**Hand-over: remote-controlled toy robot, visit to the brand's product team**

The customer is a consumer brand that sells toys and has them made under contract. It wants a humanoid robot for children from eight years, driven by an infrared remote that comes in the same box. First order is 100,000 sets a year.

What they asked for:

- It stands 350 mm tall, within 5 mm, to match their other figures. The set with remote and darts weighs at most 1.3 kg.
- It drives forward, back and round on smooth indoor floors at 0.2 m/s or more, and its legs are seen to step. It stays up on a 10 degree slope with both arms raised.
- Each arm swings through at least 100 degrees by remote and stays where it stops with the power off. Children will force the arms and pull them with 50 N.
- The right arm fires five suction darts, one per key press. Darts are at least 65 mm long and carry under 0.05 J. Pencils, nails and the like must not fire.
- The left hand holds a 20 g accessory.
- It speaks and has lit eyes.
- One rechargeable 3.7 V cell gives an hour of play. It charges from the brand's 5 V lead, which has a 2.5 mm round plug.
- The remote has at least 24 single-press commands and takes two AA cells. Its battery cover needs a tool, and the screws stay in it.
- Robot and remote survive falls of 850 mm and meet EN 71 and ASTM F963.
- Colours are white and green with silver joints.

Price aim: USD 14 ex works for the set.

The maker is a general toy factory with plastics and silicone presses, spraying, pad printing, ultrasonic welding, board assembly and a tool room. Its regular suppliers cover stampings, die castings, turned and headed metal, springs, blow-moulded parts, textiles, motors, cells and packaging.

## Design

## What the note asks of the machine

I allow 1.0 kg for the robot and 0.15 kg for remote and darts. Three loads then size the mechanics:

- **Slope:** 9.8 N x sin 10° = 1.7 N along the floor.
- **Arm held level:** the right arm weighs about 130 g, centred 75 mm from the shoulder axis: 0.10 N m. The left takes 90 g at 75 mm plus 20 g at 135 mm: 0.09 N m.
- **Abuse:** forced arms, a 50 N pull and falls.

At USD 14 the motors must be few and of one kind. I plan five size 130 brushed motors (9,000 rpm, 1 mN m at 3.7 V): two for driving, two for the arms, one for the darts. There are no encoders or ball bearings, so arm moves are timed against end stops.

## Stepping without walking

| Question | Option | What decides |
|---|---|---|
| Legs | True walking | The weight must shift 56 mm over one boot: 9.8 N x 0.056 m = 0.55 N m, over three times a shoulder drive, at several extra joints. Too dear |
| | Stiff legs on wheels | Cheapest, but nothing steps |
| | **Driven wheels in the boots, legs that swing freely** | Two motors give travel, turning and stepping |
| Thigh | One bar, boot fixed to it | At 12° the 107 mm between heel and toe studs lifts by 22 mm at one end |
| | **Parallelogram** | Boot and torso stay level |
| Arm gearing | Spur gears only | 570:1 takes five stages of 10-tooth pinions, and only the motor's own friction holds the arm |
| | **Worm first** | Meant to hold with the power off |
| Darts | One motor-driven piston or air pump | It pushes out whatever stands in the barrel |
| | **A spring per barrel, cocked by the dart** | A plain rod can't be cocked and caught |

## Legs that swing in turn

The thigh runs 54 mm from hip to knee. A link behind it, on its own 4 mm pin, completes the parallelogram. The wheels push one boot ahead of the other, and a rocker in the pelvis makes the legs swing opposite ways. A window in the thigh ends the stride at 12° each way, or 11 mm at the boot.

The weight wants to fold the legs: 0.7 kg x 9.81 x 54 mm x sin 12° = 77 N mm. Two springs of 12.9 N/mm sit 15 mm out on the rocker and move 1.09 mm. That gives 420 N mm there, and about 144 N mm at the hips through the 12:35 lever. The springs therefore outdo the weight and bring the legs back as the wheels roll.

## Boots: speed, push and balance

Three spur stages give 4 x 3.6 x 3.6 = 51.8:1. On 28 mm tyres that is 174 rpm and 0.25 m/s. At about 70% efficiency each axle has 0.035 N m, so both boots push with 2 x 0.035 / 0.014 = 5 N against the 1.7 N needed.

The wheels stand 25 mm behind the hips and a free roller 42 mm ahead. Studs at 65 mm ahead and 42 mm behind catch the robot when it rocks. They clear the floor by only 0.8 mm, which suits smooth floors and rules out carpet. The controller takes 0.3 s to reach speed, so that a start doesn't throw the robot back.

## Arms that a child will force

Worm and spur stages give 36 x 3.6 x 4.4 = 570:1. With an estimated 28% efficiency that is 0.16 N m against 0.10, at 95°/s. The worm's lead angle is 5.5°, so it holds while friction exceeds about 0.09.

A face clutch with 24 ridges slips at about 0.28 N m, under a spring of 6.6 N/mm x 4 mm = 26 N. It protects the last gear mesh. At slip that mesh carries 0.28 / 0.011 = 25 N on a 4 mm face, about 40 MPa at the tooth root, which is high for acetal and needs a life test; if teeth break, the mesh must get a wider face.

The arm swings 120° between stops in the chest. Its flange runs between two chest ribs, so a sideways pull doesn't reach the clutch hub.

## Five darts and nothing else

The dart's 3 mm tail passes through a sleeve-shaped pusher and the breech. Its 4 mm shoulder pushes the sleeve back against the spring, and a finger drops into a notch in the tail. A plain rod that passes the breech cocks nothing. One that stops on the sleeve never reaches the finger.

The spring gives 0.36 N/mm over 11.2 mm, from 0.5 to 4.6 N, which is 0.03 J. The dart can't carry more than that.

The child's hand does the cocking, so the motor only turns a cam through 173:1 that draws back one finger after another. That takes about 1.5 N at 9 mm, or 0.014 N m, of the 0.05 N m available. A leaf switch ends each shot.

## Materials and processes

| Pieces | Material | Process and what it asks |
|---|---|---|
| Body and remote shells, shoulder and launcher cases, green trim, claw | ABS | Injection moulded, shells and claw in halves; 2 mm main walls, draft, tongue and rebate at the main seams |
| Waist, upper arms | ABS | Moulded, then sprayed silver |
| Visor, face lens, ears, barrels, wrist ring, muzzle collar, lamp lens, button | PC | Moulded; tinted and tough |
| Gears, clutch hub, rocker, cam, catch ring, pushers | Acetal | Moulded; gates kept off working faces |
| Worms, wheel drive cases | PA6 | Moulded; worms run on acetal, axles run in the cases |
| Wheels; tyres | PP; TPE | Moulded; tyres stretched on |
| Darts | PP and TPE | Cup moulded over the shaft |
| Keypad | Silicone | Pressed onto carbon pills |
| Shafts, axles, hip and link pins | Bolt steel 23MnB4 | Cold headed, the hip pin's grooves then cut; cheaper than turning at this volume |
| Springs | Stainless 304 | Coiled |
| Four boards | FR4 | Etched and placed |

ABS is tough, and takes paint and solvent bonding at a toy's price. Motors, cells, speaker, switches, plugs, tapping screws and plain pins are bought.

## Current and leads

Five motors at 0.37 A, with sound and eyes, take 2.2 A. A 1,200 mAh 18500 cell lies low in the torso. Each motor has its own resettable fuse against stalling.

Every lead plugs into the back of the main board. Eye and speaker wires pass through the hollow neck, forearm wires through 4 mm hoses from the waist, and each leg's pair through a second plug at the hip.

The remote has 27 keys. Its door screws have a 1.5 mm shank in a 1.9 mm hole, so their 2.2 mm thread can't fall back out.

## Building and opening it

1. Build the gear drives, launcher, claw and main board aside.
2. Fill the chest front from behind: waist front, button, shoulder drives, neck and head.
3. Add the pelvis front, cell, cell strap, rocker, hip pin and main board.
4. Close the right forearm over the launcher, plug the torso's leads into the main board, then close the back and pelvis.
5. Plug in and hang the legs, fit the E-clips and snap the thigh pads over them. Close the left forearm last.

For service the legs come off first, then the pelvis back, which holds their link pin, and then the chest back. Neither back carries leads, but changing the cell is a workshop job.

## Check against the note

| Target | Verdict |
|---|---|
| 350 mm tall | Met: about 351 over the visor |
| Set up to 1.3 kg | 1.15 kg estimated; to be weighed |
| 0.2 m/s, stepping | Speed met by calculation: 0.25 m/s at rated motor speed; stepping and turning to be tested |
| 10° slope, arms raised | About 11° estimated; to be tested |
| Arms 100°, hold unpowered | 120° met; holding to be tested with greased worms; if an arm sinks, a thicker worm must lower the lead angle |
| Forced arms, 50 N pull | Clutch and flange provided; to be tested |
| Five darts, 65 mm, under 0.05 J | Length and energy met: 75 mm, at most 0.03 J; one shot per key press to be tested |
| No foreign objects fired | Missed in part: a plain rod is never caught, but a blunt one of up to 4.2 mm can stand on the pusher's rim, and springs back out when let go. Darts, tails included, and barrels must get a matching cross-shaped section with arms too narrow for nails and rods; its size and the catch's hold on it have to be worked out, then tried with nails and rods, thin ones too |
| Hand holds 20 g | Thumb friction estimated at 0.035 N m; to be tested |
| Speech and lit eyes | Speaker and eye board are in place; the lamps, voice chip and infrared receiver on the boards are still to be laid out |
| One hour on a 3.7 V cell | Met only below 1.2 A on average; with everything running 1.2 / 2.2 = 33 minutes, so missed. An 18650 cell of 2,600 mAh must take its place: 2.6 / 2.2 = 71 minutes. It is 15 mm longer, so the room for it at the cell strap has to be worked out |
| 5 V lead, 2.5 mm plug | Plug met: 2.5 x 0.7 mm socket; charging from 5 V isn't shown until its circuit is drawn |
| 24 commands, two AA, captive screws | Keys, bay and screws met: 27 keys, a bay for two AA, and 2.2 mm threads behind 1.9 mm holes; the commands aren't shown until the remote's circuit is drawn |
| 850 mm falls, toy standards | To be tested |
| White, green, silver | White and green met; silver only at waist and upper arms, since knees and ankles have green caps. These caps must be sprayed silver too |
| USD 14 | Not costed: pieces, bought parts and assembly must be added up before release; motor count, headed pins and timed moves serve it |

These weak spots stay open:

- Charging at 0.28 A takes over four hours, and over nine with the larger cell. The brand must say whether that will do; if not, the circuit must charge faster.
- Both rocker springs press the same way. The standing legs may lean 2°, and about 4° once the rocker has crept. Its rib must be deeper; the size has to be worked out.
- A blade can lever off a thigh pad at about 40 N and bare the clip under it. The pad needs firmer hooks or a screw.

The model below still has round barrels, the 18500 cell and green caps. Darts, barrels, cell, rocker and thigh pads must be settled before it is released for tooling; the silver caps needn't hold it up.

design.py (build123d, millimetres) builds the pieces and their assembly, and ends with product, the parts list, where each made piece names the folder of its shop programs. Part 1 of 5:

FILE: design.py
"""Infrared remote-controlled toy humanoid with a five-barrel dart launcher, and its remote. The robot faces -y; +x is its left."""
import math
from bisect import bisect
from collections import defaultdict, namedtuple
from functools import cache
from itertools import accumulate

from build123d import *


# A sculpted body. axes: along, across, pull. Each row: along, across from, across to, depth on the minus and on the
# plus side of the parting, and how full it is (2 an ellipse, 6 nearly square; two values if the sides differ).
# start, end: (depth, "dome" or "flat") closes that end. crest: where across it is deepest; low: its fullness below there.
Form = namedtuple("Form", "axes parting rows start end crest low", defaults=(None, None, 0.5, None))
# A body of revolution about z, parted at y = 0: corners of (radius, z, corner radius).
Round = namedtuple("Round", "corners axes parting", defaults=("zxy", 0))
# A moulding as the toolmaker sees it: what the cavity forms, and what the core takes out of that.
Moulding = namedtuple("Moulding", "outside hollow")
Screw = namedtuple("Screw", "d length head head_height pilot boss")
# A family of plugs: the pitch, what the socket is longer than its row of pins, its width and height, and the height with the plug in.
Series = namedtuple("Series", "name pitch ends width height mated")


def centred(*rows):
    """Rows of a body that is symmetric across: along, half width, then depths and fullness."""
    return tuple((along, -width, width, *rest) for along, width, *rest in rows)


def pairs(*places):
    """Each place and its mirror image."""
    return tuple((hand * u, *rest) for u, *rest in places for hand in ((1, -1) if u else (1,)))


# ================================================================ sizes
FRONT, BACK, INNER, OUTER, LEFT, RIGHT = -1, 1, -1, 1, 1, -1
WALL, DRAFT, RIB, RIB_DRAFT, BOSS_DRAFT = 2, 1.5, 1.2, 0.6, 0.8
TIGHT = 0.05  # a press seat on its shaft; the knurl stands 0.15 higher, so it grips by 0.2, and is drawn plain
SNUG, SLIP, RUN = 0.03, 0.15, 0.2  # interference that steadies a trapped pin; play of a locating peg; play of a pivot
BOND = 0.05  # the gap of a solvent bond
PAD_D, PAD_THICK, PAD_SQUEEZE = 4, 2, 0.4  # the rubber pads that brake neck, visor and wrist with about 10 N each
CLIP_EYE, CLIP_LOOP, CLIP_REACH, CLIP_THICK, TIE_WIDTH = 2.4, 3.6, 4.8, 0.7, 2.5  # P-clips on the leads, cable ties on the hoses
LIP_HEIGHT, LIP_FROM, LIP_TO, LIP_PLAY = 1.2, 1.05, 1.9, 0.12  # tongue and rebate of every seam
SHELL_SCREW, SMALL_SCREW, SEAT = Screw(2.6, 8, 4.9, 2.16, 2.1, 5.4), Screw(2.2, 6.5, 4.2, 1.83, 1.7, 4.2), 1.6
HUB_SCREW, ELBOW_SCREW, BELT_SCREW = SHELL_SCREW._replace(length=16, boss=7.4), SHELL_SCREW._replace(length=9.5), SHELL_SCREW._replace(length=13)
PH, XH = Series("PH", 2, 3.9, 4.5, 6, 8), Series("XH", 2.5, 4.9, 5.75, 7, 9.8)  # JST, for 2 A and 3 A
PEG_D, PEG_GRIP, INLAY, INLAY_GAP = 3, 3, 1.3, 0.1
GROOVE_WIDTH, GROOVE_DEPTH = 1.2, 0.45  # the lines across knees, ankles, fingers and pelvis

ARM_POSE = {LEFT: -22, RIGHT: 33}
ARM_RANGE = {FRONT: -36, BACK: 84}  # by the half of the chest that stops the arm there
STRIDE_POSE, STRIDE = 8, 12
NECK_TURN, VISOR_LIFT, THUMB_OPEN = 40, 70, 35

# Chest with shoulder armour, abdomen and pelvis
CHEST = Form("zxy", 0, centred((197, 33.5, 27.5, 25.5, 2.2, 2.4), (209, 35, 29.5, 26.5, 2.1, 2.4), (222, 44.5, 32.5, 29, 2, 2.4), (236, 53, 36, 32.5, 2, 2.4),
                               (254, 54, 39.5, 36, 2.3, 2.6), (272, 51, 39, 36.5, 2.7, 2.7), (294, 50, 36, 36, 2.8, 2.7)), None, (21, "dome"))
SOCKET = Form("xzy", 0, ((24, 258, 287, 19, 18, 2.1), (38, 254, 298, 25.5, 24.5, 2.1), (49, 252, 303, 28.5, 28, 2.1), (65, 251, 305, 29.5, 29.5, 2.1)))
ARMOUR_RING = Form("xzy", 0, ((55.5, 244, 313, 34, 34, 2.1), (79, 247, 313, 33, 33, 2.1)), (12, "flat"), (11, "flat"))
ARMOUR = Form("zxy", 0, ((236, 60, 77, 27, 27, 2.6), (252, 60, 85, 33, 33, 2.8), (268, 60.5, 93, 37, 37, 2.9), (286, 61, 102, 38, 38, 2.8),
                         (315, 63, 112, 36, 36, 2.6)), (17, "dome"), (25, "dome"), 0.42)
ARMOUR_CREST = Form("zxy", 0, ((277, 66, 96, 41.5, 31, 2.4), (298, 66, 101, 41.5, 39, 2.5), (318, 62, 106, 42, 42, 2.6)), (10, "dome"), (29, "dome"))
CHEST_EDGE = {FRONT: ((7, 208.3), (13, 214), (15, 219, 4), (19, 222, 6), (34, 228, 20), (56, 250.5)),
              BACK: ((0, 234, 70), (30, 239, 40), (50, 248.5, 5), (56, 250.5))}
ABDOMEN_EDGE = {FRONT: ((0, 231), (26, 238.5), (45, 248), (60, 255)), BACK: ((0, 244), (22, 249.5), (45, 253), (60, 253.5))}
ABDOMEN_SCREWS = {FRONT: pairs((24, 231, -20)), BACK: pairs((21, 243, 23.3))}  # x, z, y of the joint; they go in from inside
ABDOMEN_INSET, ABDOMEN_WALL, FLANGE_Z = 2.25, 1.75, (202, 204.3)
WAIST_TAB = (7, 1.6)  # width and thickness of the abdomen's tabs, which the screws in the belt clamp
CHEST_SCREWS = pairs((37.2, 288.4, -8), (97.5, 296.5, -10), (68.3, 243.8, -5))  # x, z, y of the joint
CHEST_DIMPLES, CHEST_KEEL = ((30.5, 270), (35.5, 274), (40.5, 278)), ((4.6, 206), (6.4, 228.6))
BACK_PANEL = ((5, 252), (9, 248.5), (18, 248.5), (23.5, 254), (23.5, 270.5), (17.5, 276.5))
CRESCENT = ((0, 221.5, 16), (15.5, 233.5))
HOSE_D, HOSE_PORT, HOSE_DROP = 4, (41.5, 219.5), 35
HOSE_LOOP = {LEFT: ((64, 3, 200), (87, 14, 169), (118, 32, 147), (156, 30, 152), (171, 6, 186)),
             RIGHT: ((-65, -16, 202), (-91, -50, 182), (-129, -70, 175), (-159, -66, 188), (-174, -52, 211))}
PELVIS = Form("zxy", 0, centred((150, 33, 31, 28, 3, 3.4), (172, 33, 33.5, 28, 3, 3.6), (187, 33.1, 34.5, 28, 2.9, 3.4), (198, 35.5, 34, 28.7, 2.5, 2.7),
                                (207.5, 36.7, 33, 29, 2.4, 2.5)), (19, "dome"), (0, "flat"))
BELT = Form("zxy", 0, centred((190.5, 41.5, 35.6, 30.6, 2.6, 2.9), (202, 38.5, 35.2, 30.4, 2.6, 2.9)), (0, "flat"), (0, "flat"))
BELT_SCREWS, PELVIS_SCREWS = pairs((27.5, 195.3)), pairs((0, 175, -19))
BADGE = ((0, 188, 4), (8.5, 197, 6), (7, 205, 2))
PELVIS_PLATE = {FRONT: ((11, 157), (15.5, 172), (17.5, 192)), BACK: ((13, 167, 3), (19, 186), (19, 192))}
PELVIS_VEE, PELVIS_RIBS = ((0, 160), (9.5, 177), (12, 189.5)), ((17.3, 189), (15.6, 172), (11.3, 157.6))
PELVIS_LINE = ((0, 153, 65), (28, 163.6))
CELL_D, CELL_LENGTH, CELL_Z = 18.5, 55, 179.6  # 18500 lithium cell with its protection board
CELL_STRAP, CELL_STRAP_Y, CELL_STRAP_WINDOW = (32.5, 237, 279), (3.4, 9), (18, 247, 265)  # half width, bottom and top; its rim and its back
CELL_STRAP_SCREWS, CELL_STRAP_TOES = pairs((13, 239.5, -25), (24, 270, -26)), pairs((5.5, -5))  # the toes: x, and y of the tip

# Chest trim, power button, handle and back panel
TRIM = ((6.4, 229.2), (8.7, 238), (18, 246, 9), (18, 258, 9), (12.7, 266.7), (33, 284), (29.5, 289), (28.5, 300), (22.8, 300), (20.5, 287, 12), (0, 279.5, 22))
TRIM_END, TRIM_PEGS = -9, (*pairs((22.5, 281)), (0, 233.5))
BUTTON_Z, BUTTON_D, BUTTON_FACE, BUTTON_FLANGE, BUTTON_TRAVEL, DISH_D = 252, 20, -42.5, -35, 1, 27.6
BUTTON_BOARD, BUTTON_BOARD_Y, BUTTON_BOARD_HOLES, BUTTON_PLUG_X = (44, 14, 1.2), -24, pairs((18, 0)), 10
TACT_BODY, TACT_HEIGHT, TACT_PLUNGER = (6, 3.5), 4.7, 3  # a 6 x 6 x 5 switch with 1.3 of travel, of which the button takes up 0.3
HANDLE = Form("xzy", 16, ((-33.5, 277, 289, 29, 29, 5), (-27, 278.5, 291.5, 30, 30, 5), (-16, 289, 301, 33, 33, 5), (0, 291.5, 302.5, 34, 34, 5),
                          (16, 289, 301, 33, 33, 5), (27, 278.5, 291.5, 30, 30, 5), (33.5, 277, 289, 29, 29, 5)), (4, "flat"), (4, "flat"))
HANDLE_FEET, HANDLE_SEAT, HANDLE_GAP, HANDLE_WALL = pairs((26.5, 284)), 17.5, ((22, 10), (21.5, 33), (15, 41, 5)), 1.6
MAIN_BOARD, MAIN_BOARD_AT, MAIN_BOARD_HOLES = (64, 42, 1.6), (18, 258), pairs((13, 17.5), (28.5, -17.5))  # y of its back, z
# The sockets on the main board's back: x, height over its middle, turn, series and ways. Only the motors' plugs fit each other's sockets.
PLUGS = {"cell": (0, -8, 0, XH, 3), "head": (0, 18.4, 0, PH, 8), "button": (14.5, -5, 0, PH, 3),
         **{f"{side} {name}": (hand * 28.3, z, hand * 90, PH, ways) for hand, side, cores in ((LEFT, "left", 4), (RIGHT, "right", 6))
            for name, z, ways in (("shoulder", 16.5, 2), ("arm", 5.5, cores), ("foot", -6, 2))}}
SWITCH_Z, SWITCH_TRAVEL, SLIDER = 270.5, 3, (10, 7, 24, 38)  # the slider's width, height, and y from and to
SLIDER_FLANGE = (8.7, 4.5, 8.6)  # half width, half height and level
SWITCH_BODY, SWITCH_LEVER = (13, 6, 5.8), (2, 9)  # width, depth, height; the lever's diameter and top
JACK_Z, JACK_BODY, LAMP_X, LAMP_SPACER = 258.6, (7, 14.5), -19, 12.5  # socket for a 2.5 x 0.7 mm DC plug

# Neck and head
NECK_D, NECK_BORE, NECK_HEX, COLLAR_TOP, NECK_PLATE, HEAD_FLOOR = 24, 17, 20.4, 294.8, 287.3, (300.4, 302)
NECK_LUG, NECK_WEB, NECK_STOP, NECK_PAD_Z = (6, 19), 1.8, 2.2, 290.4  # the lug's width and reach; thickness of the plate and of its stops
HEAD = Form("zxy", 0, centred((287, 19, 30.5, 20, 2.3), (298, 25, 32.3, 26.5, 2.3), (313, 27.4, 32.8, 31, 2.3), (346, 27, 32.3, 32, 2.2)), None, (31, "dome"))
HEAD_RIM = {FRONT: ((5, 299.6), (-5, 299.2), (-16, 294), (-28, 290.8), (-45, 290)), BACK: ((-5, 299.5), (45, 298.8))}
HEAD_SCREWS = pairs((10.5, 332, -9))
FACE, FACE_END = ((6.2, 304), (6.2, 300.8), (15.5, 303.2), (20.3, 325, 4), (13, 331), (6.2, 332), (6.2, 329.3)), -22
FACE_WINDOW, FACE_PEGS = ((5, 306.5), (8, 311.5), (16.3, 311.5), (16.3, 324)), pairs((12.5, 327))
CHIN, BROW, JAW = ((7.5, 286), (5.6, 303.4)), ((5.6, 330), (5.6, 338)), ((26, 286), (26, 301), (15.5, 302.4), (0, 298))
GRILLE, GRILLE_D = pairs((2.8, 324.3), (0, 319.4), (5.6, 319.4), (11.2, 319.4), (2.8, 314.6), (8, 311.5), (0, 308.6)), 1.8
SPEAKER_D, SPEAKER_DEPTH, SPEAKER_AT = 27, 5, (23, 316)  # y of its face, z
EYE_BOARD, EYE_BOARD_AT, EYE_BOARD_HOLES, EYE_PLUG = (35, 22, 1), (-16, 315.5), pairs((12.5, -7.8)), (0, -8)  # y of its back, z
EYE_COLUMNS, EYE_ROWS, EYE_PITCH, EYE_GAP, EYE_Z = 5, 3, (2.8, 3.3), 4, 319
EAR_Z, EAR_D, EAR_PIN, EAR_BOSS, EAR_FROM, EAR_TO = 312.5, 21, 5, (25.5, 29.95), 31.9, 38.3
EAR_NECK, EAR_FORK, EAR_PAD_R, EAR_PAD_FACE, VISOR_STOP_X = 3.2, (23.7, 25.4), 4.8, 31.3, 29.4
VISOR_R, VISOR_HALF, VISOR_FULL, VISOR_WALL, VISOR_PULL, VISOR_TAB = 36.9, 31.5, 2.45, 1.5, 50, 9.5
VISOR_EDGE, VISOR_BROW = ((-1.5, 45), (-45, 45), (-45, -18), (-22, -14.5), (-6, -7)), ((24, -25), (17, -9))  # (y, z) and (x, z) from the ear axis
VISOR_BAND, VISOR_PANEL = 19, ((8, -14), (18, -1), (12.5, 45))

# Shoulder: the axis falls outward; the elbow is a fixed bend
SHOULDER_AT, SHOULDER_FALL = (89, 264.5), 16
ARM_FACE, ARM_COLLAR_R, ARM_FLANGE_R, THRUST_PLAY = -9, 20.3, 23.2, 0.15  # the flange runs between two ribs of the chest, which take a sideways pull off the hub
ARM_COLLAR = ((ARM_FLANGE_R, ARM_FACE), (ARM_FLANGE_R, -6.75), (ARM_COLLAR_R, -6.5), (ARM_COLLAR_R, 1.5, 2), (13, 8.5))
ARM_D, ARM_ROOT, ELBOW_AT, ELBOW_BEND, ELBOW_SPLAY, ELBOW_SINK = 29, (7, -3), (24.5, -19.3), 50, 22, 3
ELBOW_SCREW_AT = (26.5, -21.5)
TENON_HALF, TENON_END, TENON_WEB, TENON_SCREW_Z = 10.5, -30.5, 2.4, -25.3
ARM_LUG, ARM_STOP_X = (-7.2, -3.2, 4.5, 24.3), (-6.4, -4)  # x from and to, half width, reach; the web that stops it
HUB_SCREW_X, HUB_END_X = -3, 2

# Forearms: z runs up the arm from the elbow's face
FOREARM_CAP = ((1, 1), (19.6, -0.3, 2.4), (20.8, -3.2), (25.8, -5, 3), (26.3, -11.5), (28.6, -12.5, 1))
FOREARM = {LEFT: Round((*FOREARM_CAP, (34.6, -46, 150), (28.4, -77.2, 3), (1, -79.2))),
           RIGHT: Round((*FOREARM_CAP, (34, -46, 200), (30.4, -77.5, 3), (26.8, -81), (26.3, -95.4, 1.5), (1, -97.5)))}
ELBOW_OPENING, CAP_LUG = (14.7, 14.4, 16.6), (4, -12.4, -5.5)  # across, back, front; the lug's half width, bottom and top
SIDE_BOSS, SIDE_BOSS_Z = ((11, 28), (9.3, 36, 1), (6, 36.5), (5.4, 37.2), (0, 37.7)), -45
PANEL_LINE = ((-9, -17), (-9, -39), (14.5, -49), (14.5, -75))
FOREARM_SCREWS = {LEFT: pairs((21, -64, -8)), RIGHT: pairs((21.2, -86.5, 0))}
RIDGE = ((6, -13), (9, -28), (8.5, -80), (5, -93))
RIDGE_SIDE = ((-26, -13), (-32.8, -18), (-34.4, -27.5), (-37, -29.8), (-37, -41), (-34.8, -58.5), (-32.6, -59), (-32.6, -85), (-24, -94))
RIDGE_STUDS, LAMP_LENS, LAMP_SEAT, LAMP_Z = pairs((11, -45)), ((4.6, -60), (6.3, -76), (3.4, -84)), -32.6, -77.5
WRIST_D, WRIST_NECK_D, WRIST_RING = 16, 20, (32, -79.4, -92.4)  # the ring's radius, top and bottom
WRIST_LAMP_X, WRIST_LAMP_Z, WRIST_PAD_Z = 15, -75.1, -73.6  # the lamp lights the ring
PALM = ((21, -92.8), (23.5, -106, 6), (22.5, -118), (21.3, -120), (21.5, -122), (19, -131, 5), (11, -139.5, 6), (-1, -143.5, 6), (-12, -143.5, 1.5),
        (-12, -137.3, 1.5), (-2, -136.3, 6), (5, -130, 5), (7, -121, 5), (5, -113, 5), (-4, -101, 3), (-7, -92.8))
PALM_PLATE, MIDDLE_FINGERS = ((19.5, -93.5), (21.3, -108), (10, -110), (1, -93.5)), (9, -122)  # the fingers' half depth and root
FINGER_JOINTS, THUMB_JOINT = ((14, -121, 90), (-5, -140, 0)), (-16.5, -108.7, 80)  # x, z and turn of the lines across them
PALM_DEPTH, PALM_BOSSES, PALM_SCREWS, HAND_WALL = 17, ((14.5, -113, 11), (13, -127.5, 8)), ((8, -100.5, -6), (3.2, -137.3, 0)), 1.6
THUMB_PIVOT, THUMB_LUG, THUMB_DEPTH, THUMB_SCREW = (-13.5, -99.5), (3, 3.5), 8.3, ((-16.5, -116.5, 2),)  # the lug's radius and half depth
THUMB_RING, THUMB_RING_GAP = (3, 1), 0.8  # an O-ring, squeezed 20%, brakes the thumb with 0.035 N m
THUMB = ((-9.3, -95, 3.9), (-9.3, -103.5), (-11.5, -109.5), (-7, -116, 1.5), (-11, -124, 1.5), (-19, -125.5, 1.5), (-25, -114, 1.5), (-22, -108), (-18, -95, 3.9))

# Launcher, in the right forearm
BARRELS, BARREL_R, BARREL_D, MUZZLE_Z = 5, 11.3, 7.8, -120
MUZZLE_COLLAR, MUZZLE_FLANGE, MUZZLE_RIM = (22.5, -110), -93.2, (18.8, 16.2, -112)
BREECH_Z, CHAMBER_D, CHAMBER_END, STROKE, CLUSTER_R = -69, 6.9, -92, 12, 27
LAUNCHER_R, LAUNCHER_SPLIT, LAUNCHER_TOP, LAUNCHER_TURN, LAUNCHER_MOTOR_TURN = 29.2, -45.5, -34.5, 48, 115
LAUNCHER_SCREW_R, LAUNCHER_SCREW_TURNS, LAMP_WIRES_TURN = 22, (100, 240, 320), 222
PUSHER_D, PUSHER_HEAD, PUSHER_OVERTRAVEL, TAIL_BORE, GUIDE_LENGTH = 4.8, 2, 0.8, 3.25, 2.5  # the guides are bosses under the breech
CATCH_Z, CATCH_ARM, CATCH_TOE, CATCH_RING, CATCH_EARS = (-67, -65.5), (12.2, 13), (6.3, 2.4, 3.5), (17.2, 18.5), (19.6, (65, 150, 262))
CAM_R, CAM_Z, CAM_PARKED, SHOT_CAM, LEAF_SWITCH_AT = (6.6, 9.3), (-62.4, -59, -56.8), 44, 5.3, (5.5, -20.6)
CAM_LOBE = ((6.3, -42), (7.45, -28), (8.4, -14), (9.2, -2), (9.2, 3), (6.3, 12))  # radius and angle: it turns toward its long ramp
CAM_PIN_D, CAM_PIN_TIP, LAUNCHER_GEAR_PIN_LENGTH = 4, 3.2, 32
DART_D, DART_LENGTH, TAIL_D, CUP_D, CUP_LENGTH = 4, 75, 3, 10, 9
DART_NOTCH, DART_BARB = (1.7, 2.3), 2.1  # the notch's diameter and length; the barb behind it is short, to pass under the cam's teeth

# Legs, drawn upright; the left leg's x
HIP, KNEE, LINK_OFFSET, ANKLE = (0, 169), (0, 115), (18, -1.5), (8, 40)  # y, z
THIGH = Form("zyx", 49, ((122.3, -37, 24, 28.5, 24.5, 3), (146, -31.5, 27, 28, 21, 3), (166, -23, 28, 28, 16.5, 3), (188.5, -16, 27, 28, 13, 3)), (3.5, "flat"), (14, "dome"))
THIGH_FLAT = ((10, 138.5), (34, 153.3), (34, 200), (-10, 200), (-10, 138.5))  # x, z
THIGH_TONGUE, TONGUE_X = ((-27, 132), (-27, 110, 5), (-8, 105.5, 8), (8, 105.5, 8), (9.5, 132)), {INNER: 36.3, OUTER: 63.7}
THIGH_SCREWS, THIGH_PAD_HOOKS = ((-9, 139, 57), (4, 147, 57)), ((-5, 156), (7, 156))
SNAP, SNAP_SLOT, SNAP_BARB, SNAP_X = (2, 1.9), 1.4, 0.5, (59.4, 64)  # the pads' twin hooks: half sizes; the face that they catch behind, and where they thicken
THIGH_PAD, PAD_LEAN, PAD_FACE = ((-19, 141, 6), (-6, 129.5, 5), (11, 137, 6), (20, 172, 6), (9, 183.5, 5), (-8, 178, 6)), 12.7, (72.6, 156.5)
HIP_PIN, LINK_PIN, KNEE_PIN, HIP_CLIP_X, HIP_RIB_X = (4, 121), (4, 106), (3, 28), 57.8, 24
PIN_LEAD, LEG_LEAD_Z, LEG_LEAD_HOLE = 0.8, 178.8, 8  # the lead-in of these pins and of their holes; the hole in the thigh that passes the motor's plug
LEG_SOCKET_X, LEG_SOCKET_WALL, LEG_SOCKET_TAIL = 24.5, 0.75, 5  # the socket for that plug lies in the seam of the pelvis
E_CLIP = (3.2, 7, 0.6)  # DIN 6799: groove, outside, thickness
LINK_EYE_D, LINK_X, LINK_WIDTHS, SPACER_FROM = 8, 48, (10.6, 15), 32.4
SHIN = Form("zyx", 56, ((12, -20, 34, 27, 34, 2.6), (40, -28, 44, 31, 38.5, 2.6), (62, -28, 44.5, 31.3, 36, 2.6), (80, -30, 37, 31.3, 26, 2.7),
                        (95, -34, 28.5, 31.3, 19.8, 2.9), (106, -37, 27, 31.5, 19, 3), (119, -34, 27, 31.3, 18.5, 3.1)))
FOOT = Form("yzx", 56, ((-72.3, 2, 46, 37, 38, 2.3), (-45, 2, 46.5, 40, 41, 2.2), (-22, 2, 49, 39.3, 42.3, 2.1), (10, 2, 40, 37.3, 42.3, 2), (54, 2, 50, 38, 43, 2)),
            (31, "dome"), (30, "dome"), 0.2, 5)
BOOT_TOP = ((-45, 112.6), (-14, 115.5), (-11, 113), (9, 113), (12, 116.6), (40, 116.6))
SHIN_COLLAR, CALF_PLATE = ((-45, 101.5), (-14, 103), (-14, 118), (-45, 118)), ((21, 99.5), (45, 97), (45, 118), (21, 118))
TOE_CAP = ((-80, 3.6), (-80, 55), (-57, 55), (-51, 36, 15), (-43, 26, 8), (-33, 23.5, 5), (-26, 20, 4), (-23, 11.5), (38, 11.5, 8), (46, 17.5, 8), (62, 20), (62, 3.6))
TOE_GROOVES, TOE_GROOVES_FROM = (6, 15.5, 25), 16
INSTEP, INSTEP_HALF = ((-37, 42), (-35.5, 56), (-31, 61.5), (-20, 61.5), (-20, 42)), 11
KNEE_D, KNEE_X, ANKLE_D, ANKLE_X = 26, {INNER: 20, OUTER: 78.3}, (47, 31), {INNER: 19.3, OUTER: 98.7}
KNEE_CAP, ANKLE_CAP, CAP_DEPTH, KNEE_BOSS = (18.6, 12), (30, 22), 1.2, 7.4
KNEE_DISH, ANKLE_DISH = (16.6, 1.8), (24, 3.2)  # on the inner side: diameter and depth
BOOT_SCREWS, KNEE_SCREW = ((-58.5, 11.5, 72), (-28.5, 55, 54.5), (44.9, 13.6, 68)), ((*KNEE, 60),)
SKIDS, SKID_D, SKID_Z = ((-65, 7), (42.3, 5)), 6, 0.3  # y and top of the studs under toe and heel, which catch it when it rocks
ROCKER = ((6, 153), (16, 155.5), (33, 155.7), (33, 158.3), (22, 158.8), (19, 163.5))
ROCKER_RIB = (24, 6, 2, 157.5)  # on its back: reach, y of its crest, thickness and z
ROCKER_WINDOW = (16, 40, 154.2, 159.4)  # in the pelvis
ROCKER_Z, ROCKER_REACH, ROCKER_PLATE, ROCKER_TIP_D, ROCKER_SPRING_AT = 157, 35.2, 3.4, 3.6, (15, 160)

# Wheel drives
WHEEL_D, HUB_D, WHEEL_WIDTH, WHEEL_X, AXLE_Y, AXLE = 28, 22, 7, (35.5, 71), 25, (3, 42)
WHEEL_SEAT_D, AXLE_COLLAR = 2.5, (4.2, 1)  # the axles' knurled ends; the diameter and length of the collar that a gear or roller is pressed up to
TYRE_RIB, TYRE_STRETCH = (0.7, 2), 0.3  # the height and width of the rib that keeps the tyre on
WHEEL_SLOT, ROLLER_SLOT = 13.6, 9.9  # half lengths of the openings in the sole; a fitted tyre, 28.4 across, clears its edges by 1
ROLLER_X, ROLLER_Y, ROLLER_AXLE = 52.5, -42, (WHEEL_SEAT_D, 40)
DRIVE_X, DRIVE_RISE, DRIVE_DEPTH, DRIVE_CASE = 59, 32, 13.9, (-12.2, 45, 12.2)  # the case's ends and half width; the axle's gear clears its wall by 0.5
DRIVE_BOSS, DRIVE_PIN_Z, AXLE_X = (-16, 4.5), -14.8, 35.75
DRIVE_PEGS, DRIVE_SCREWS = ((20, 15.4), (20, -15.4)), ((30, 15.4, 0), (30, -15.4, 0))

# Gearing: module 0.5, 20 degrees, acetal on 2 mm steel pins, greased
MODULE, PRESSURE_ANGLE, SHIFT, BACKLASH = 0.5, 20, 0.3, 0.1
DEDENDUM, CLOSER = 1.4, 0.05  # in modules; centres are set closer by so much, which leaves a contact ratio over 1.15 when the load has opened all bearings
ROOT_ROUND = 0.3  # the least depth of the arc that joins two flanks at the root
PINION, WHEEL, AXLE_TEETH, CLUTCH_TEETH, CAM_TEETH = 10, 36, 40, 44, 48
WHEEL_FACE, PINION_FACE, GEAR_FACE, GEAR_HUB, GEAR_PIN, GEAR_PLAY, GEAR_STEP, CASE_WALL = 2, 5, 4, 2.5, 2, 0.12, 2.4, 1.4
GATE_RELIEF, HUB_GATE_R, CLUTCH_GATE_R = 0.5, 1.5, 3.4  # the room for a gate's vestige on a working face, and where the gears are gated
GEAR_PIN_LENGTH, PINION_FROM = 18, 2.4  # the pinion's distance from the motor's face
WORM_FROM, WORM_TO, WORM_CENTRE, WORM_DISTANCE, WORM_R = 3, 13.5, 10.2, 11.45, (1.9, 2.95)  # from the motor's face; root and tip
MOTOR_D, MOTOR_FLATS, MOTOR_LENGTH, MOTOR_BOSS, MOTOR_NUB, MOTOR_SHAFT = 20, 15, 25, (6, 1.6), (10, 2), (2, 9.5)  # size 130
SHOULDER_CASE = ((-13.4, -14.3, 13), (22, -12, 11), (31, 13, 11), (23, 28, 3), (11, 28), (11, 34.7, 2), (-18.6, 34.7, 2), (-18.6, 11.3, 2), (-13.4, 10))
SHOULDER_CASE_X, SHOULDER_CASE_TURN, SHOULDER_TRAIN, SHOULDER_SHAFT, CASE_PEG = -23, 6, (5, 65), (4, 30), (4, -10)
SHOULDER_PIN_SEATS = (-7.6, 10.9)  # the floors of the gear pins' seats in the tub and the lid, with end room so that the lid closes
SHOULDER_SCREWS = ((9, -15.6, 0), (-16.3, 6.5, 0))
LID_TOP, LID_BOSS_D, LID_BOSS_TOP, TUB_DEPTH, TUB_BOSS_D = 12, 14, 13.65, 9, 8
SPRING_SEAT_D, SPRING_SEAT_LENGTH, HUB_JOURNAL, HUB_SQUARE, CLUTCH_D, CLUTCH_FACE, CLUTCH_JOURNAL = 7.4, 3, 10, 7, 15, 8.4, 4.7
CLUTCH_RIDGES, RIDGE_HEIGHT, RIDGE_FLAT, RIDGE_R = 24, 0.6, 2.6, (4.4, 7.2)  # the flat on a crest and in a groove, in degrees
# Springs: wire, outside diameter, active coils, free length, fitted length
CLUTCH_SPRING, ROCKER_SPRING, DART_SPRING = (0.9, 7, 4, 12.8, 8.8), (0.9, 6, 3.5, 10.4, 9), (0.5, 6.1, 9, 22.5, 21)

# Remote: z = 0 is its seam; it lies on its sloping back
REMOTE_AT, REMOTE_TURN, REMOTE_SLOPE, REMOTE_TOP, REMOTE_DEPTH = (59, -203), -32, 7, 6, 16.5
REMOTE = ((38, -43.5), (42, -46.5), (63, -46.5, 3), (74, -36, 3), (66, -4), (69, 2, 3), (68.5, 32, 3), (58, 44.5, 3), (41, 44.5), (38, 42))
REMOTE_RIM, REMOTE_LIP, REMOTE_BELLY = 6, (1.5, 2.5), ((50, -34, 6), (55, -12, 6), (55, 41, 6))
PANEL, PANEL_Z = ((52, -31.5), (58, -24), (51.5, 29.5), (48, 33)), 2.5
REMOTE_SCREWS, REMOTE_BOARD, REMOTE_BOARD_HOLES = pairs((62, -36.5, -2), (59.5, 31, -2)), (104, 66, 1.2), pairs((47, 28), (48, -8))
PAD_AT, PAD_SIZE, KEY_TOP = (32.5, 15.5), (16.3, 15.3), 6.8  # the round clusters: half width and half height
MIDDLE_KEY, KEY_GAPS = 3.8, (3.1, 1.95)  # half of the middle key; the gaps beside it and between the corners leave each key a land of its own
ROW_KEYS, ROW_KEY = pairs((32.5, -5.3), (8.5, -5.3), (24, -15), (40, -15), (8, -24.5), (24, -24.5), (40, -24.5)), (13, 6)
SHAPED_KEYS = (((10, 17), (11.5, 20.5), (8.5, 25)), ((2, 6), (9, 9), (10, 14.3)), ((6, -18), (9.5, -15), (8, -12)))
KEY_WEB, KEY_PILL, KEY_TRAVEL = (0.9, 0.55), (4, 0.5), 0.5  # the span and thickness of the web that a key hangs in, which gives with 2.5 N
AA_D, AA_LENGTH, BAY, BAY_Y, BAY_ROOF = 14.3, 50.3, (57, 31), 18, -1.5  # two AA cells (IEC LR6)
DOOR, DOOR_WALL, DOOR_SINK, DOOR_PARTING, DOOR_SCREWS = (78, 35), 1.4, 0.4, -14.3, pairs((34.5, BAY_Y, -14))
DOOR_SCREW, DOOR_SCREW_NECK, DOOR_HOLE = SMALL_SCREW._replace(length=9.5), (1.5, 5.6), 1.9  # its thread can't fall back through the door's hole
CONTACT_LEG, SOLDER_ROOM = 3.4, (3.2, 0.8)  # a contact's leg stands aside by so much, under a pocket in a key
DARTS_AT, DARTS_TURN = (-2, 105), -28


# ---------------------------------------------------------------- modelling helpers
def tan(degrees):
    return math.tan(math.radians(degrees))


def polar(radius, degrees):
    return radius * math.cos(math.radians(degrees)), radius * math.sin(math.radians(degrees))


def point(axis, level, u, v):
    """The point at level along an axis; u and v are the other two coordinates in the order x, y, z."""
    return Vector({"x": (level, u, v), "y": (u, level, v), "z": (u, v, level)}[axis])


def box(x0, x1, y0, y1, z0, z1):
    return Solid.make_box(abs(x1 - x0), abs(y1 - y0), abs(z1 - z0), Plane((min(x0, x1), min(y0, y1), min(z0, z1))))


def beyond(axis, level, side):
    """All that lies on one side of a plane."""
    return box(*(limit for name in "xyz" for limit in ((level, level + side * 500) if name == axis else (-500, 500))))


def rectangle(u0, u1, v0, v1, radius=0):
    return [(u, v, radius) for u, v in ((u0, v0), (u1, v0), (u1, v1), (u0, v1))]


def both_sides(corners):
    """An outline from its +u half."""
    return [*corners, *((-u, *rest) for u, *rest in reversed(corners) if u)]


def outline(corners, axis, level, inset=0.0):
    """A closed wire through corners (u, v) or (u, v, radius), drawn in by inset."""
    spots = [Vector(c[0], c[1]) for c in corners]
    turn = math.copysign(1, sum(a.cross(b).Z for a, b in zip(spots, spots[1:] + spots[:1])))
    ends = []
    for k, (spot, corner) in enumerate(zip(spots, corners)):
        into, out = (spot - spots[k - 1]).normalized(), (spots[(k + 1) % len(spots)] - spot).normalized()
        spot += Vector(-into.Y - out.Y, into.X + out.X) * (turn * inset / (1 + into.dot(out)))
        bend = math.atan2(into.cross(out).Z, into.dot(out))
        if len(corner) > 2 and corner[2]:
            radius = max(corner[2] - inset * math.copysign(1, bend * turn), 0.2)
            reach = radius * math.tan(abs(bend) / 2)
            ends.append([spot - into * reach, spot + (out - into).normalized() * (radius / math.cos(bend / 2) - radius), spot + out * reach])
        else:
            ends.append([spot])
    ends = [[point(axis, level, p.X, p.Y) for p in group] for group in ends]
    edges = []
    for group, following in zip(ends, ends[1:] + ends[:1]):
        edges += [Edge.make_three_point_arc(*group)] if len(group) > 1 else []
        edges.append(Edge.make_line(group[-1], following[0]))
    return Wire(edges)


def prism(corners, axis, start, end, draft=0.0, inset=0.0, true_at=None):
    """An outline drawn out along an axis, narrowing by the draft toward end; it has its stated size at true_at (at start if left out)."""
    if not draft:
        return Solid.extrude(Face(outline(corners, axis, start, inset)), point(axis, end - start, 0, 0))
    slope, true_at = math.copysign(1, end - start) * tan(draft), start if true_at is None else true_at
    return Solid.make_loft([outline(corners, axis, level, inset + slope * (level - true_at)) for level in (start, end)], True)


def turned(profile, axis="z", at=(0, 0)):
    """A profile of (radius, level) or (radius, level, corner radius), revolved about an axis through at."""
    tips = [(0, profile[0][1]), *((radius or 0.3, *rest) for radius, *rest in profile), (0, profile[-1][1])]  # a cone ends in a small flat
    return ring(tips, axis, at)


def ring(corners, axis="z", at=(0, 0)):
    """A closed section of (radius, level), revolved about an axis through at."""
    plane = Plane(point(axis, 0, *at), x_dir=point(axis, 0, *polar(1, 37)), z_dir=point(axis, 1, 0, 0))
    return Solid.revolve(Face(plane * outline(corners, "y", 0)), 360, Axis(plane.origin, plane.z_dir))


def rod(diameter, axis, at, start, end, draft=0.0):
    """A cylinder, or a cone that narrows toward end."""
    return turned([(diameter / 2, start), (diameter / 2 - abs(end - start) * tan(draft), end)], axis, at)


def shaft_hole(diameter, start, end, lead=0.2, axis="z", at=(0, 0), draft=0.0):
    """A hole with a lead-in at its start; with draft it narrows toward its end."""
    r = diameter / 2
    return turned([(r + lead, start), (r, start + math.copysign(1.5 * lead, end - start)), (r - abs(end - start) * tan(draft), end)], axis, at)


def peg(diameter, axis, at, tip, side, grip=PEG_GRIP, post=1.2):
    """A pin with a lead-in at its tip, on a post that is wider by so much and runs into the wall on that side."""
    r, foot = diameter / 2, tip + side * grip
    return turned([(r - 0.3, tip), (r, tip + side * 0.5), (r, foot), *[(r + post / 2, foot)] * bool(post), (r + post / 2 + 60 * tan(BOSS_DRAFT), foot + side * 60)], axis, at)


def sleeve(bore, outside, axis, at, top, side, depth=11):
    """A boss with a blind hole and a lead-in, from its top into the wall on that side. A deep hole has draft."""
    floor, taper = top + side * depth, depth * tan(BOSS_DRAFT) * (depth > 6.5)
    return turned([(bore / 2 - taper, floor), (bore / 2, top + side * 0.5), (bore / 2 + 0.3, top), (outside / 2, top),
                   (outside / 2 + 60 * tan(BOSS_DRAFT), top + side * 60)], axis, at)


def capsule(start, end, radius):
    """A rod with round ends."""
    plane, length, slant = Plane(start, x_dir=(0, 1, 0), z_dir=end - start), (end - start).length, radius * math.sqrt(0.5)
    corners = [(0, 0, -radius), (radius, 0, 0), (radius, 0, length), (0, 0, length + radius)]
    profile = Wire([Edge.make_three_point_arc(corners[0], (slant, 0, -slant), corners[1]), Edge.make_line(*corners[1:3]),
                    Edge.make_three_point_arc(corners[2], (slant, 0, length + slant), corners[3]), Edge.make_line(corners[3], corners[0])])
    return plane.location * Rot(0, 0, 40) * Solid.revolve(Face(profile), 360, Axis.Z)


def polygon(corners, apothem, turn=0.0, radius=0):
    """A regular outline with the middle of a side at that angle."""
    return [(*polar(apothem / math.cos(math.pi / corners), turn + (k + 0.5) * 360 / corners), radius) for k in range(corners)]


def stroke(line, width):
    """The outline of a line that runs downward, drawn with a pen of that width."""
    rise = math.copysign(width / 3, line[-1][0] - line[0][0])
    return [(u + width / 2, v + rise) for u, v in line] + [(u - width / 2, v - rise) for u, v in reversed(line)]


def around(count, shape):
    """Copies at even steps round z."""
    return [Rot(0, 0, 360 * k / count) * shape for k in range(count)]


def rib(u0, u1, v0, v1, axis, top, side):
    """A drafted rib, from its top into the wall on that side."""
    return prism(rectangle(u0, u1, v0, v1), axis, top, top + side * 60, -RIB_DRAFT)


def pad_rib(radius, z):
    """The rib in a back shell whose friction pad presses on a spigot of that radius."""
    return rib(-RIB, RIB, z - PAD_D / 2 - 0.9, z + PAD_D / 2, "y", radius + PAD_THICK - PAD_SQUEEZE, BACK)


def common(shape, other):
    """What two shapes share."""
    return Compound([solid for piece in shape.solids() for solid in (piece & other or Compound([])).solids()])


def mirrored(*shapes):
    """The shapes and their mirror images in x."""
    return [*shapes, *(shape.mirror(Plane.YZ) for shape in shapes)]


def heading(origin, x, z):
    return Location(Plane(origin, x_dir=x, z_dir=z))


def spot(frame, *at):
    """Where a point of a frame lies."""
    return tuple((frame * Pos(*at)).position)


def way(frame, *direction):
    """Where a direction of a frame points."""
    return tuple((frame * Pos(*direction)).position - frame.position)


def section(form, side, past, tilt, slope, along, low, high, depth, full):
    """Half a cross-section, closed along the parting. It leans in by slope, the draft."""
    crest = low + (high - low) * form.crest
    lean, fine = min(slope * depth, 0.3 * (high - low)), []
    for k in range(201):
        turn = k * math.pi / 200
        edge, power = (high, full) if k <= 100 else (low, form.low or full)
        rise = math.sin(turn) ** (2 / power) if 0 < k < 200 else 0
        width = (abs(edge - crest) - min(lean, 0.6 * abs(edge - crest)) * rise) * abs(math.cos(turn)) ** (2 / power)
        fine.append(Vector(crest + math.copysign(width, edge - crest), depth * rise))
    run = [0, *accumulate((b - a).length for a, b in zip(fine, fine[1:]))]
    spots = [(bisect(run, s := run[-1] * k / 14) - 1, s) for k in range(1, 14)]
    flat = [fine[0], *(fine[i] + (fine[i + 1] - fine[i]) * ((s - run[i]) / (run[i + 1] - run[i])) for i, s in spots), fine[-1]]
    place = lambda a, c, p: Vector(*({form.axes[0]: a, form.axes[1]: c, form.axes[2]: p}[name] for name in "xyz"))
    points = [place(along + tilt * p.Y, p.X, form.parting + side * (p.Y - past)) for p in flat]
    ways = [place(tilt * up, -lean / depth, side * up).normalized() * (run[-1] / 14) for up in (1, -1)]
    return Wire([Edge.make_spline(points, ways, parameters=list(range(15)), scale=False), Edge.make_line(points[-1], points[0])])


def spline(xs, ys):
    """The natural cubic spline through points, as a function that gives its value and its slope."""
    steps = [b - a for a, b in zip(xs, xs[1:])]
    rates = [(b - a) / h for a, b, h in zip(ys, ys[1:], steps)]
    bends = [0.0] * len(xs)
    for k in [*range(1, len(xs) - 1)] * 30:
        bends[k] = (6 * (rates[k] - rates[k - 1]) - steps[k - 1] * bends[k - 1] - steps[k] * bends[k + 1]) / (2 * (steps[k - 1] + steps[k]))

    def at(x):
        k = min(max(bisect(xs, x) - 1, 0), len(steps) - 1)
        s, h, a, b = x - xs[k], steps[k], bends[k], bends[k + 1]
        start = rates[k] - h * (2 * a + b) / 6
        return ys[k] + s * (start + s * (a / 2 + s * (b - a) / (6 * h))), start + s * (a + s * (b - a) / (2 * h))
    return at


def stations(form, side, inset):
    """The sections of a form (along, low, high, depth, full), evenly spaced on its surface."""
    columns = list(zip(*((a, low, high, (minus, plus)[side > 0], full[-(side > 0)]) for a, low, high, minus, plus, *full in form.rows)))
    curves = [spline(columns[0], column) for column in columns[1:]]
    first, last = columns[0][0] + (inset if form.start else -inset), columns[0][-1] - (inset if form.end else -inset)
    fine = []
    for k in range(401):
        along = first + (last - first) * (1 - math.cos(math.pi * k / 400)) / 2
        low, high, depth, full = (value + inward * inset * math.hypot(1, slope) for (value, slope), inward in zip((curve(along) for curve in curves), (1, -1, -1, 0)))
        share = 1
        for how, gone in ((form.start, along - first), (form.end, last - along)):
            if how and gone < (reach := how[0] - inset):
                f, crest = math.sqrt(max(1 - (1 - gone / reach) ** 2, 0)), low + (high - low) * form.crest
                if how[1] == "dome":
                    share, low, high, depth = share * f, crest + (low - crest) * f, crest + (high - crest) * f, depth * f
                else:
                    f = reach * (1 - max(f, 0.35))
                    low, high, depth = low + f, high - f, depth - f
        if share > 0.1:
            fine.append((along, low, high, depth, full))
    run = [0, *accumulate(math.hypot(b[0] - a[0], max(abs(v - u) for u, v in zip(a[1:4], b[1:4]))) for a, b in zip(fine, fine[1:]))]
    count = min(max(round(run[-1] / 4), 4), 32)
    spots = [(bisect(run, s := run[-1] * k / count) - 1, s) for k in range(1, count)]
    return [fine[0], *([u + (v - u) * (s - run[i]) / (run[i + 1] - run[i]) for u, v in zip(fine[i], fine[i + 1])] for i, s in spots), fine[-1]]


@cache
def body(form, side, inset=0.0, past=0.0):
    """The half of a form on one side of its parting, lofted. inset: drawn in by that much; past: reaching so far over the parting."""
    if isinstance(form, Round):
        return Solid.revolve(Face(seam_line(form, inset)).split(Plane.YZ), 180, Axis((0, 0, 0), (0, 0, side)))
    rows, wires = stations(form, side, inset), []
    for k, (along, low, high, depth, full) in enumerate(rows):
        a, b = rows[max(k - 1, 0)], rows[min(k + 1, len(rows) - 1)]
        steep = max(abs(b[1] - a[1]), abs(b[2] - a[2])) / (b[0] - a[0])
        tilt = tan(DRAFT) * (1 - 2 * (along - rows[0][0]) / (rows[-1][0] - rows[0][0])) ** 3
        wires.append(section(form, side, past, tilt, tan(DRAFT) * min(math.hypot(1, steep), 2), along, low, high, depth + past, full))
    return Solid.make_loft(wires)


def seam_line(form, inset):
    """The outline of a form on its parting."""
    if isinstance(form, Round):
        return outline(both_sides(form.corners), "y", 0, inset)
    place = lambda a, c: Vector(*({form.axes[0]: a, form.axes[1]: c, form.axes[2]: form.parting}[name] for name in "xyz"))
    low, high = ([place(row[0], row[column]) for row in stations(form, 1, inset)] for column in (1, 2))
    return Wire([Edge.make_spline(low), Edge.make_line(low[-1], high[-1]), Edge.make_spline(high[::-1]), Edge.make_line(high[0], low[0])])


def skin(forms, side, inset=0.0, twins=()):
    """Half of several forms as one solid, which reaches a little over the parting; twins stand on both sides of x = 0."""
    solids = [body(form, side, inset, 0.4 + 0.15 * k) for k, form in enumerate((*forms, *twins))]
    if twins:
        solids[len(forms):] = mirrored(solids[len(forms)].fuse(*solids[len(forms) + 1:]))
    return solids[0].fuse(*solids[1:]) if solids[1:] else solids[0]


def far_side(form, side):
    return beyond(form.axes[2], form.parting, -side)


def relief(form, side, height, corners, draft=2):
    """A panel that stands proud of a form by height, within an outline; with a negative height, the cutter that sinks it."""
    axis, level = form.axes[2], form.parting
    cutter = prism(corners, axis, level - side * math.copysign(1, height), level + side * 50, math.copysign(draft, height), true_at=level + side * 28)
    return common(body(form, side, -height, 0.25), cutter) if height > 0 else cutter.cut(body(form, side, -height, 1.5))


def overlay(form, side, corners, end):
    """The outer body of a thin panel that lies on a form, back to the level where it ends."""
    return common(body(form, side, -INLAY - INLAY_GAP, 0.25), prism(corners, form.axes[2], end, side * 50, 1.5, true_at=side * 28))


def surface(form, side, u, v):
    """The level of a form's surface over a place."""
    axis = form.axes[2]
    hits = body(form, side).find_intersection_points(Axis(point(axis, form.parting, u, v), point(axis, side, 0, 0)))
    return round(side * max(side * getattr(hit, axis.upper()) for hit, _ in hits), 1)


@cache
def seam(forms, inset, twins=()):
    faces = [Face(seam_line(form, inset)) for form in forms] + mirrored(*(Face(seam_line(form, inset)) for form in twins))
    return faces[0].fuse(*faces[1:]) if faces[1:] else faces[0]


def lip(forms, side, rebate, twins=()):
    """The tongue of the half on that side, or the cutter of its rebate."""
    outer, inner = (LIP_FROM - LIP_PLAY, WALL + 0.4) if rebate else (LIP_FROM, LIP_TO)
    rise = point(forms[0].axes[2], side * (LIP_HEIGHT + 0.2) if rebate else -side * LIP_HEIGHT, 0, 0)
    return [Solid.extrude(face, rise) for face in seam(forms, outer, twins).cut(seam(forms, inner, twins)).faces()]


def bosses(places, axis, side, screw=SHELL_SCREW, depth=None):
    """Bosses for screws at (u, v, level of the joint)."""
    return [sleeve(screw.pilot + 0.05, screw.boss, axis, at, level, side, depth or 4.5 * screw.d) for *at, level in places]


def wells(places, axis, side, screw=SHELL_SCREW):
    """The wells that the heads of those screws sink into, with their bores, and the holes through their seats."""
    bore = screw.head + 0.5
    return ([rod(bore + 2.4, axis, at, level, level + side * 60, -BOSS_DRAFT) for *at, level in places],
            [rod(bore, axis, at, level + side * SEAT, level + side * 60, -BOSS_DRAFT) for *at, level in places],
            [rod(screw.d + 0.3, axis, at, level - side * 0.3, level + side * (SEAT + 0.3)) for *at, level in places])


def fastening(places, axis, side, screw_side, screw=SHELL_SCREW):
    """What a half needs for its screws: features inside, bores from outside, and holes."""
    return wells(places, axis, side, screw) if side == screw_side else (bosses(places, axis, side, screw), [], [])


def standing(features, axis, parting, side):
    """The parts of features that stand over the parting."""
    reach = lambda feature: min(side * (getattr(corner, axis.upper()) - parting) for corner in (feature.bounding_box().min, feature.bounding_box().max))
    return [common(feature, beyond(axis, parting, -side)) for feature in features if reach(feature) < -0.05]


def screws_at(places, axis, side, grip=SEAT):
    """The places of screws that go in from that side."""
    return [heading(point(axis, level + side * grip, u, v), point(axis, 0, 1, 0), point(axis, side, 0, 0)) for u, v, level in places]


def cast(moulding):
    """A moulding's outside, less its hollow."""
    with BuildPart() as piece:
        add(moulding.outside)
        add(moulding.hollow, mode=Mode.SUBTRACT)
    return piece.part


def other_hand(moulding):
    return Moulding(*(shape.mirror(Plane.YZ) for shape in moulding))


# ---------------------------------------------------------------- frames
FLIPPED = Rot(180, 0, 0)


def shoulder_frame(hand):
    """x runs along the shoulder's axis."""
    return Pos(hand * SHOULDER_AT[0], 0, SHOULDER_AT[1]) * Rot(0, hand * SHOULDER_FALL, 0)

def arm_frame(hand):
    return shoulder_frame(hand) * Rot(-ARM_POSE[hand], 0, 0)


def elbow_frame(hand):
    """The forearm in the upper arm's frame."""
    return Pos(hand * ELBOW_AT[0], 0, ELBOW_AT[1]) * Rot(-ELBOW_BEND, 0, 0) * Rot(0, -hand * ELBOW_SPLAY, 0) * Pos(0, 0, -ELBOW_SINK)


def swung(hand, centre):
    return Pos(0, *centre) * Rot(hand * STRIDE_POSE, 0, 0) * Pos(0, -centre[0], -centre[1])


def boot_frame(hand):
    return Pos(Vector(spot(swung(hand, HIP), 0, *KNEE)) - Vector(0, *KNEE))


def on_back(y, x, z):
    """A place on a board that stands across the body and faces backward."""
    return heading((x, y, z), (-1, 0, 0), (0, 1, 0))


def on_front(y, x, z):
    return heading((x, y, z), (1, 0, 0), (0, -1, 0))


def leg_socket_frame(hand):
    return heading((hand * LEG_SOCKET_X, 0, LEG_LEAD_Z), (0, 0, 1), (hand, 0, 0))


LINK_TOP, LINK_BOTTOM = (tuple(a + b for a, b in zip(pivot, LINK_OFFSET)) for pivot in (HIP, KNEE))


# ================================================================ bought parts, shafts, springs and boards
def make_screw(screw):
    with BuildPart() as piece:
        r, top = screw.head / 2, screw.head_height
        add(turned([(0.25, -screw.length), (screw.d / 2, 0.8 * screw.d - screw.length), (screw.d / 2, 0), (r, 0), (r, 0.58 * top), (2 * r / 3, top)]))
        with BuildSketch(Plane.XY.offset(top)):
            Rectangle(r * 1.1, r / 4)
            Rectangle(r / 4, r * 1.1)
        extrude(amount=-top / 2, mode=Mode.SUBTRACT)
    return piece.part


def make_door_screw():
    """Its shank is relieved under the head."""
    with BuildPart() as piece:
        add(make_screw(DOOR_SCREW))
        add(ring(rectangle(DOOR_SCREW_NECK[0] / 2, DOOR_SCREW.d, -DOOR_SCREW_NECK[1], 0)), mode=Mode.SUBTRACT)
    return piece.part


def make_pin(diameter, length):
    with BuildPart() as piece:
        Cylinder(diameter / 2, length, align=(Align.CENTER, Align.CENTER, Align.MIN))
        chamfer(piece.edges().filter_by(GeomType.CIRCLE), diameter / 10)
    return piece.part


def shaft_profile(*lengths, lead=0.3):
    """A headed shaft, from (diameter, z where it ends); it starts at z = 0, and both ends are chamfered."""
    (first, _), (last, end) = lengths[0], lengths[-1]
    corners = [(diameter / 2, z) for (diameter, top), (_, bottom) in zip(lengths, ((0, 0), *lengths)) for z in (bottom, top)]
    return [(first / 2 - lead, 0), (first / 2, lead), *corners[1:-1], (last / 2, end - lead), (last / 2 - lead, end)]


def headed(profile, grooves=()):
    """grooves: diameter, from and to."""
    with BuildPart() as piece:
        add(turned(profile))
        for diameter, start, end in grooves:
            add(ring(rectangle(diameter / 2, diameter, start, end)), mode=Mode.SUBTRACT)
    return piece.part


FIRST_WHEEL_Z = -GEAR_HUB - GEAR_PLAY
AXLE_GEAR_Z = FIRST_WHEEL_Z - GEAR_STEP - WHEEL_FACE - PINION_FACE
HIP_GROOVES = tuple((E_CLIP[0], *sorted(HIP_PIN[1] / 2 + hand * x for x in groove)) for hand in (RIGHT, LEFT)
                    for groove in ((HIP_CLIP_X, HIP_CLIP_X + E_CLIP[2] + 0.05), (HIP_RIB_X - 0.1, HIP_RIB_X + RIB + 0.1)))
HIP_PIN_PROFILE, LINK_PIN_PROFILE = (shaft_profile(pin, lead=PIN_LEAD) for pin in (HIP_PIN, LINK_PIN))
AXLE_STOPS = tuple(x - AXLE_X for x in (WHEEL_X[0] + WHEEL_WIDTH, DRIVE_X + AXLE_GEAR_Z + GEAR_FACE, WHEEL_X[1]))  # inner wheel, gear, outer wheel
AXLE_PROFILE = shaft_profile((WHEEL_SEAT_D, AXLE_STOPS[0]), (AXLE[0], AXLE_STOPS[1]), (AXLE_COLLAR[0], AXLE_STOPS[1] + AXLE_COLLAR[1]), (AXLE[0], AXLE_STOPS[2]),
                             (WHEEL_SEAT_D, AXLE[1]))
ROLLER_STOP = (ROLLER_AXLE[1] - WHEEL_WIDTH) / 2
ROLLER_AXLE_PROFILE = shaft_profile((WHEEL_SEAT_D, ROLLER_STOP - AXLE_COLLAR[1]), (AXLE_COLLAR[0], ROLLER_STOP), ROLLER_AXLE)
SHOULDER_SHAFT_Z, CAM_PIN_Z = -TUB_DEPTH - 4, BREECH_Z - 2
SPRING_SEAT_Z = CLUTCH_FACE - GEAR_FACE - CLUTCH_SPRING[4] - SHOULDER_SHAFT_Z
SHOULDER_SHAFT_PROFILE = shaft_profile((SHOULDER_SHAFT[0], SPRING_SEAT_Z - SPRING_SEAT_LENGTH), (SPRING_SEAT_D, SPRING_SEAT_Z),
                                       (CLUTCH_JOURNAL, CLUTCH_FACE - SHOULDER_SHAFT_Z), SHOULDER_SHAFT)
CAM_PIN_PROFILE = shaft_profile(*((diameter, z - CAM_PIN_Z) for diameter, z in ((CAM_PIN_TIP, CATCH_Z[0]), (CAM_PIN_D, CAM_Z[2] + GEAR_PLAY), (7, CAM_Z[2] + 1.3))))


def make_hip_pin():
    """Two ribs of the pelvis lie in its inner grooves."""
    return headed(HIP_PIN_PROFILE, HIP_GROOVES)


def make_link_pin():
    return headed(LINK_PIN_PROFILE)


def make_axle():
    """The gear passes freely over the knurl of the inner end, and stops on the collar; the wheels stop on the shoulders."""
    return headed(AXLE_PROFILE)


def make_roller_axle():
    return headed(ROLLER_AXLE_PROFILE)


def make_shoulder_shaft():
    """Its flange is the seat of the clutch spring; the hub stops on the end of the clutch gear's journal, which sets the spring's length."""
    return headed(SHOULDER_SHAFT_PROFILE)


def make_cam_pin():
    """Its shoulder stops on the breech, and sets the cam's end play."""
    return headed(CAM_PIN_PROFILE)


def make_launcher_gear_pin():
    return headed(shaft_profile((GEAR_PIN, LAUNCHER_GEAR_PIN_LENGTH)))


def make_spring(wire, outer, coils, free, fitted):
    with BuildPart() as piece:
        with BuildSketch():
            Circle(outer / 2)
            Circle(outer / 2 - wire, mode=Mode.SUBTRACT)
        extrude(amount=fitted)
    return piece.part


MOTOR_TAGS = tuple((x, MOTOR_FLATS / 2 + 1.2, 1.5 - MOTOR_LENGTH) for x in (-3.5, 3.5))


def make_motor_case():
    with BuildPart() as piece:
        with BuildSketch():
            Circle(MOTOR_D / 2)
            Rectangle(2 * MOTOR_D, MOTOR_FLATS, mode=Mode.INTERSECT)
        extrude(amount=-MOTOR_LENGTH)
        add([rod(MOTOR_BOSS[0], "z", (0, 0), 0, MOTOR_BOSS[1]), rod(MOTOR_NUB[0], "z", (0, 0), -MOTOR_LENGTH, -MOTOR_LENGTH - MOTOR_NUB[1])])
        add([box(x - 0.9, x + 0.9, y - 2, y + 0.4, z - 0.2, z + 0.2) for x, y, z in MOTOR_TAGS])
        add(rod(MOTOR_SHAFT[0] + 0.05, "z", (0, 0), 5, -MOTOR_LENGTH), mode=Mode.SUBTRACT)
    return piece.part


def make_motor_shaft():
    with BuildPart() as piece:
        add(rod(MOTOR_SHAFT[0], "z", (0, 0), 0.05 - MOTOR_LENGTH, MOTOR_SHAFT[1]))
    return piece.part


def make_led():
    with BuildPart() as piece:
        add(turned([(1.9, 0), (1.9, 1), (1.5, 1), (1.5, 5.16, 1.4)]))
        add([box(x - 0.25, x + 0.25, -0.25, 0.25, -4, 0) for x in (-1.27, 1.27)])
    return piece.part


def lamp_seat():
    """The room for a 3 mm LED and its flange, in the seam of two shells."""
    return turned([(2, -0.05), (2, 1.05), (1.53, 1.05), (1.53, 9)])


def make_lithium_cell():
    with BuildPart() as piece:
        Cylinder(CELL_D / 2, CELL_LENGTH, align=(Align.CENTER, Align.CENTER, Align.MIN))
        fillet(piece.edges().filter_by(GeomType.CIRCLE), 0.8)
    return piece.part


def make_aa_cell():
    with BuildPart() as piece:
        r, shoulder = AA_D / 2, AA_LENGTH - 1.2
        add(turned([(r - 0.4, 0), (r, 0.5), (r, shoulder - 0.5), (r - 0.4, shoulder), (2.55, shoulder), (2.55, AA_LENGTH)]))
    return piece.part


def make_speaker():
    with BuildPart() as piece:
        r = SPEAKER_D / 2
        add(turned([(0, -0.8), (r - 2, -0.4), (r - 2, 0), (r, 0), (r, -2), (8, -3), (8, -SPEAKER_DEPTH)]))
    return piece.part


def make_friction_pad():
    with BuildPart() as piece:
        Cylinder(PAD_D / 2, PAD_THICK, align=(Align.CENTER, Align.CENTER, Align.MAX))
    return piece.part


def make_o_ring(bore, cord):
    with BuildPart() as piece:
        Torus((bore + cord) / 2, cord / 2)
    return piece.part


def make_e_clip():
    """It opens toward -x."""
    groove, outside, thickness = E_CLIP
    with BuildPart() as piece:
        with BuildSketch():
            Circle(outside / 2)
            Circle(groove / 2, mode=Mode.SUBTRACT)
            Polygon((0, 1.5), (-1, 1.5), (-4, 2.2), (-4, -2.2), (-1, -1.5), (0, -1.5), align=None, mode=Mode.SUBTRACT)
        extrude(amount=thickness)
    return piece.part


def make_wire_clip():
    """Its eye lies on z = 0; the leads pass along x through its loop."""
    loop = (CLIP_REACH, CLIP_LOOP / 2 + CLIP_THICK + 0.05)
    with BuildPart() as piece:
        add([prism(rectangle(-2.2, 2.2, -2.2, CLIP_REACH, 0.8), "z", 0, CLIP_THICK), rod(CLIP_LOOP + 2 * CLIP_THICK - 0.2, "x", loop, -2, 2)])
        add([rod(CLIP_EYE, "z", (0, 0), -1, 1), rod(CLIP_LOOP, "x", loop, -3, 3)], mode=Mode.SUBTRACT)
    return piece.part
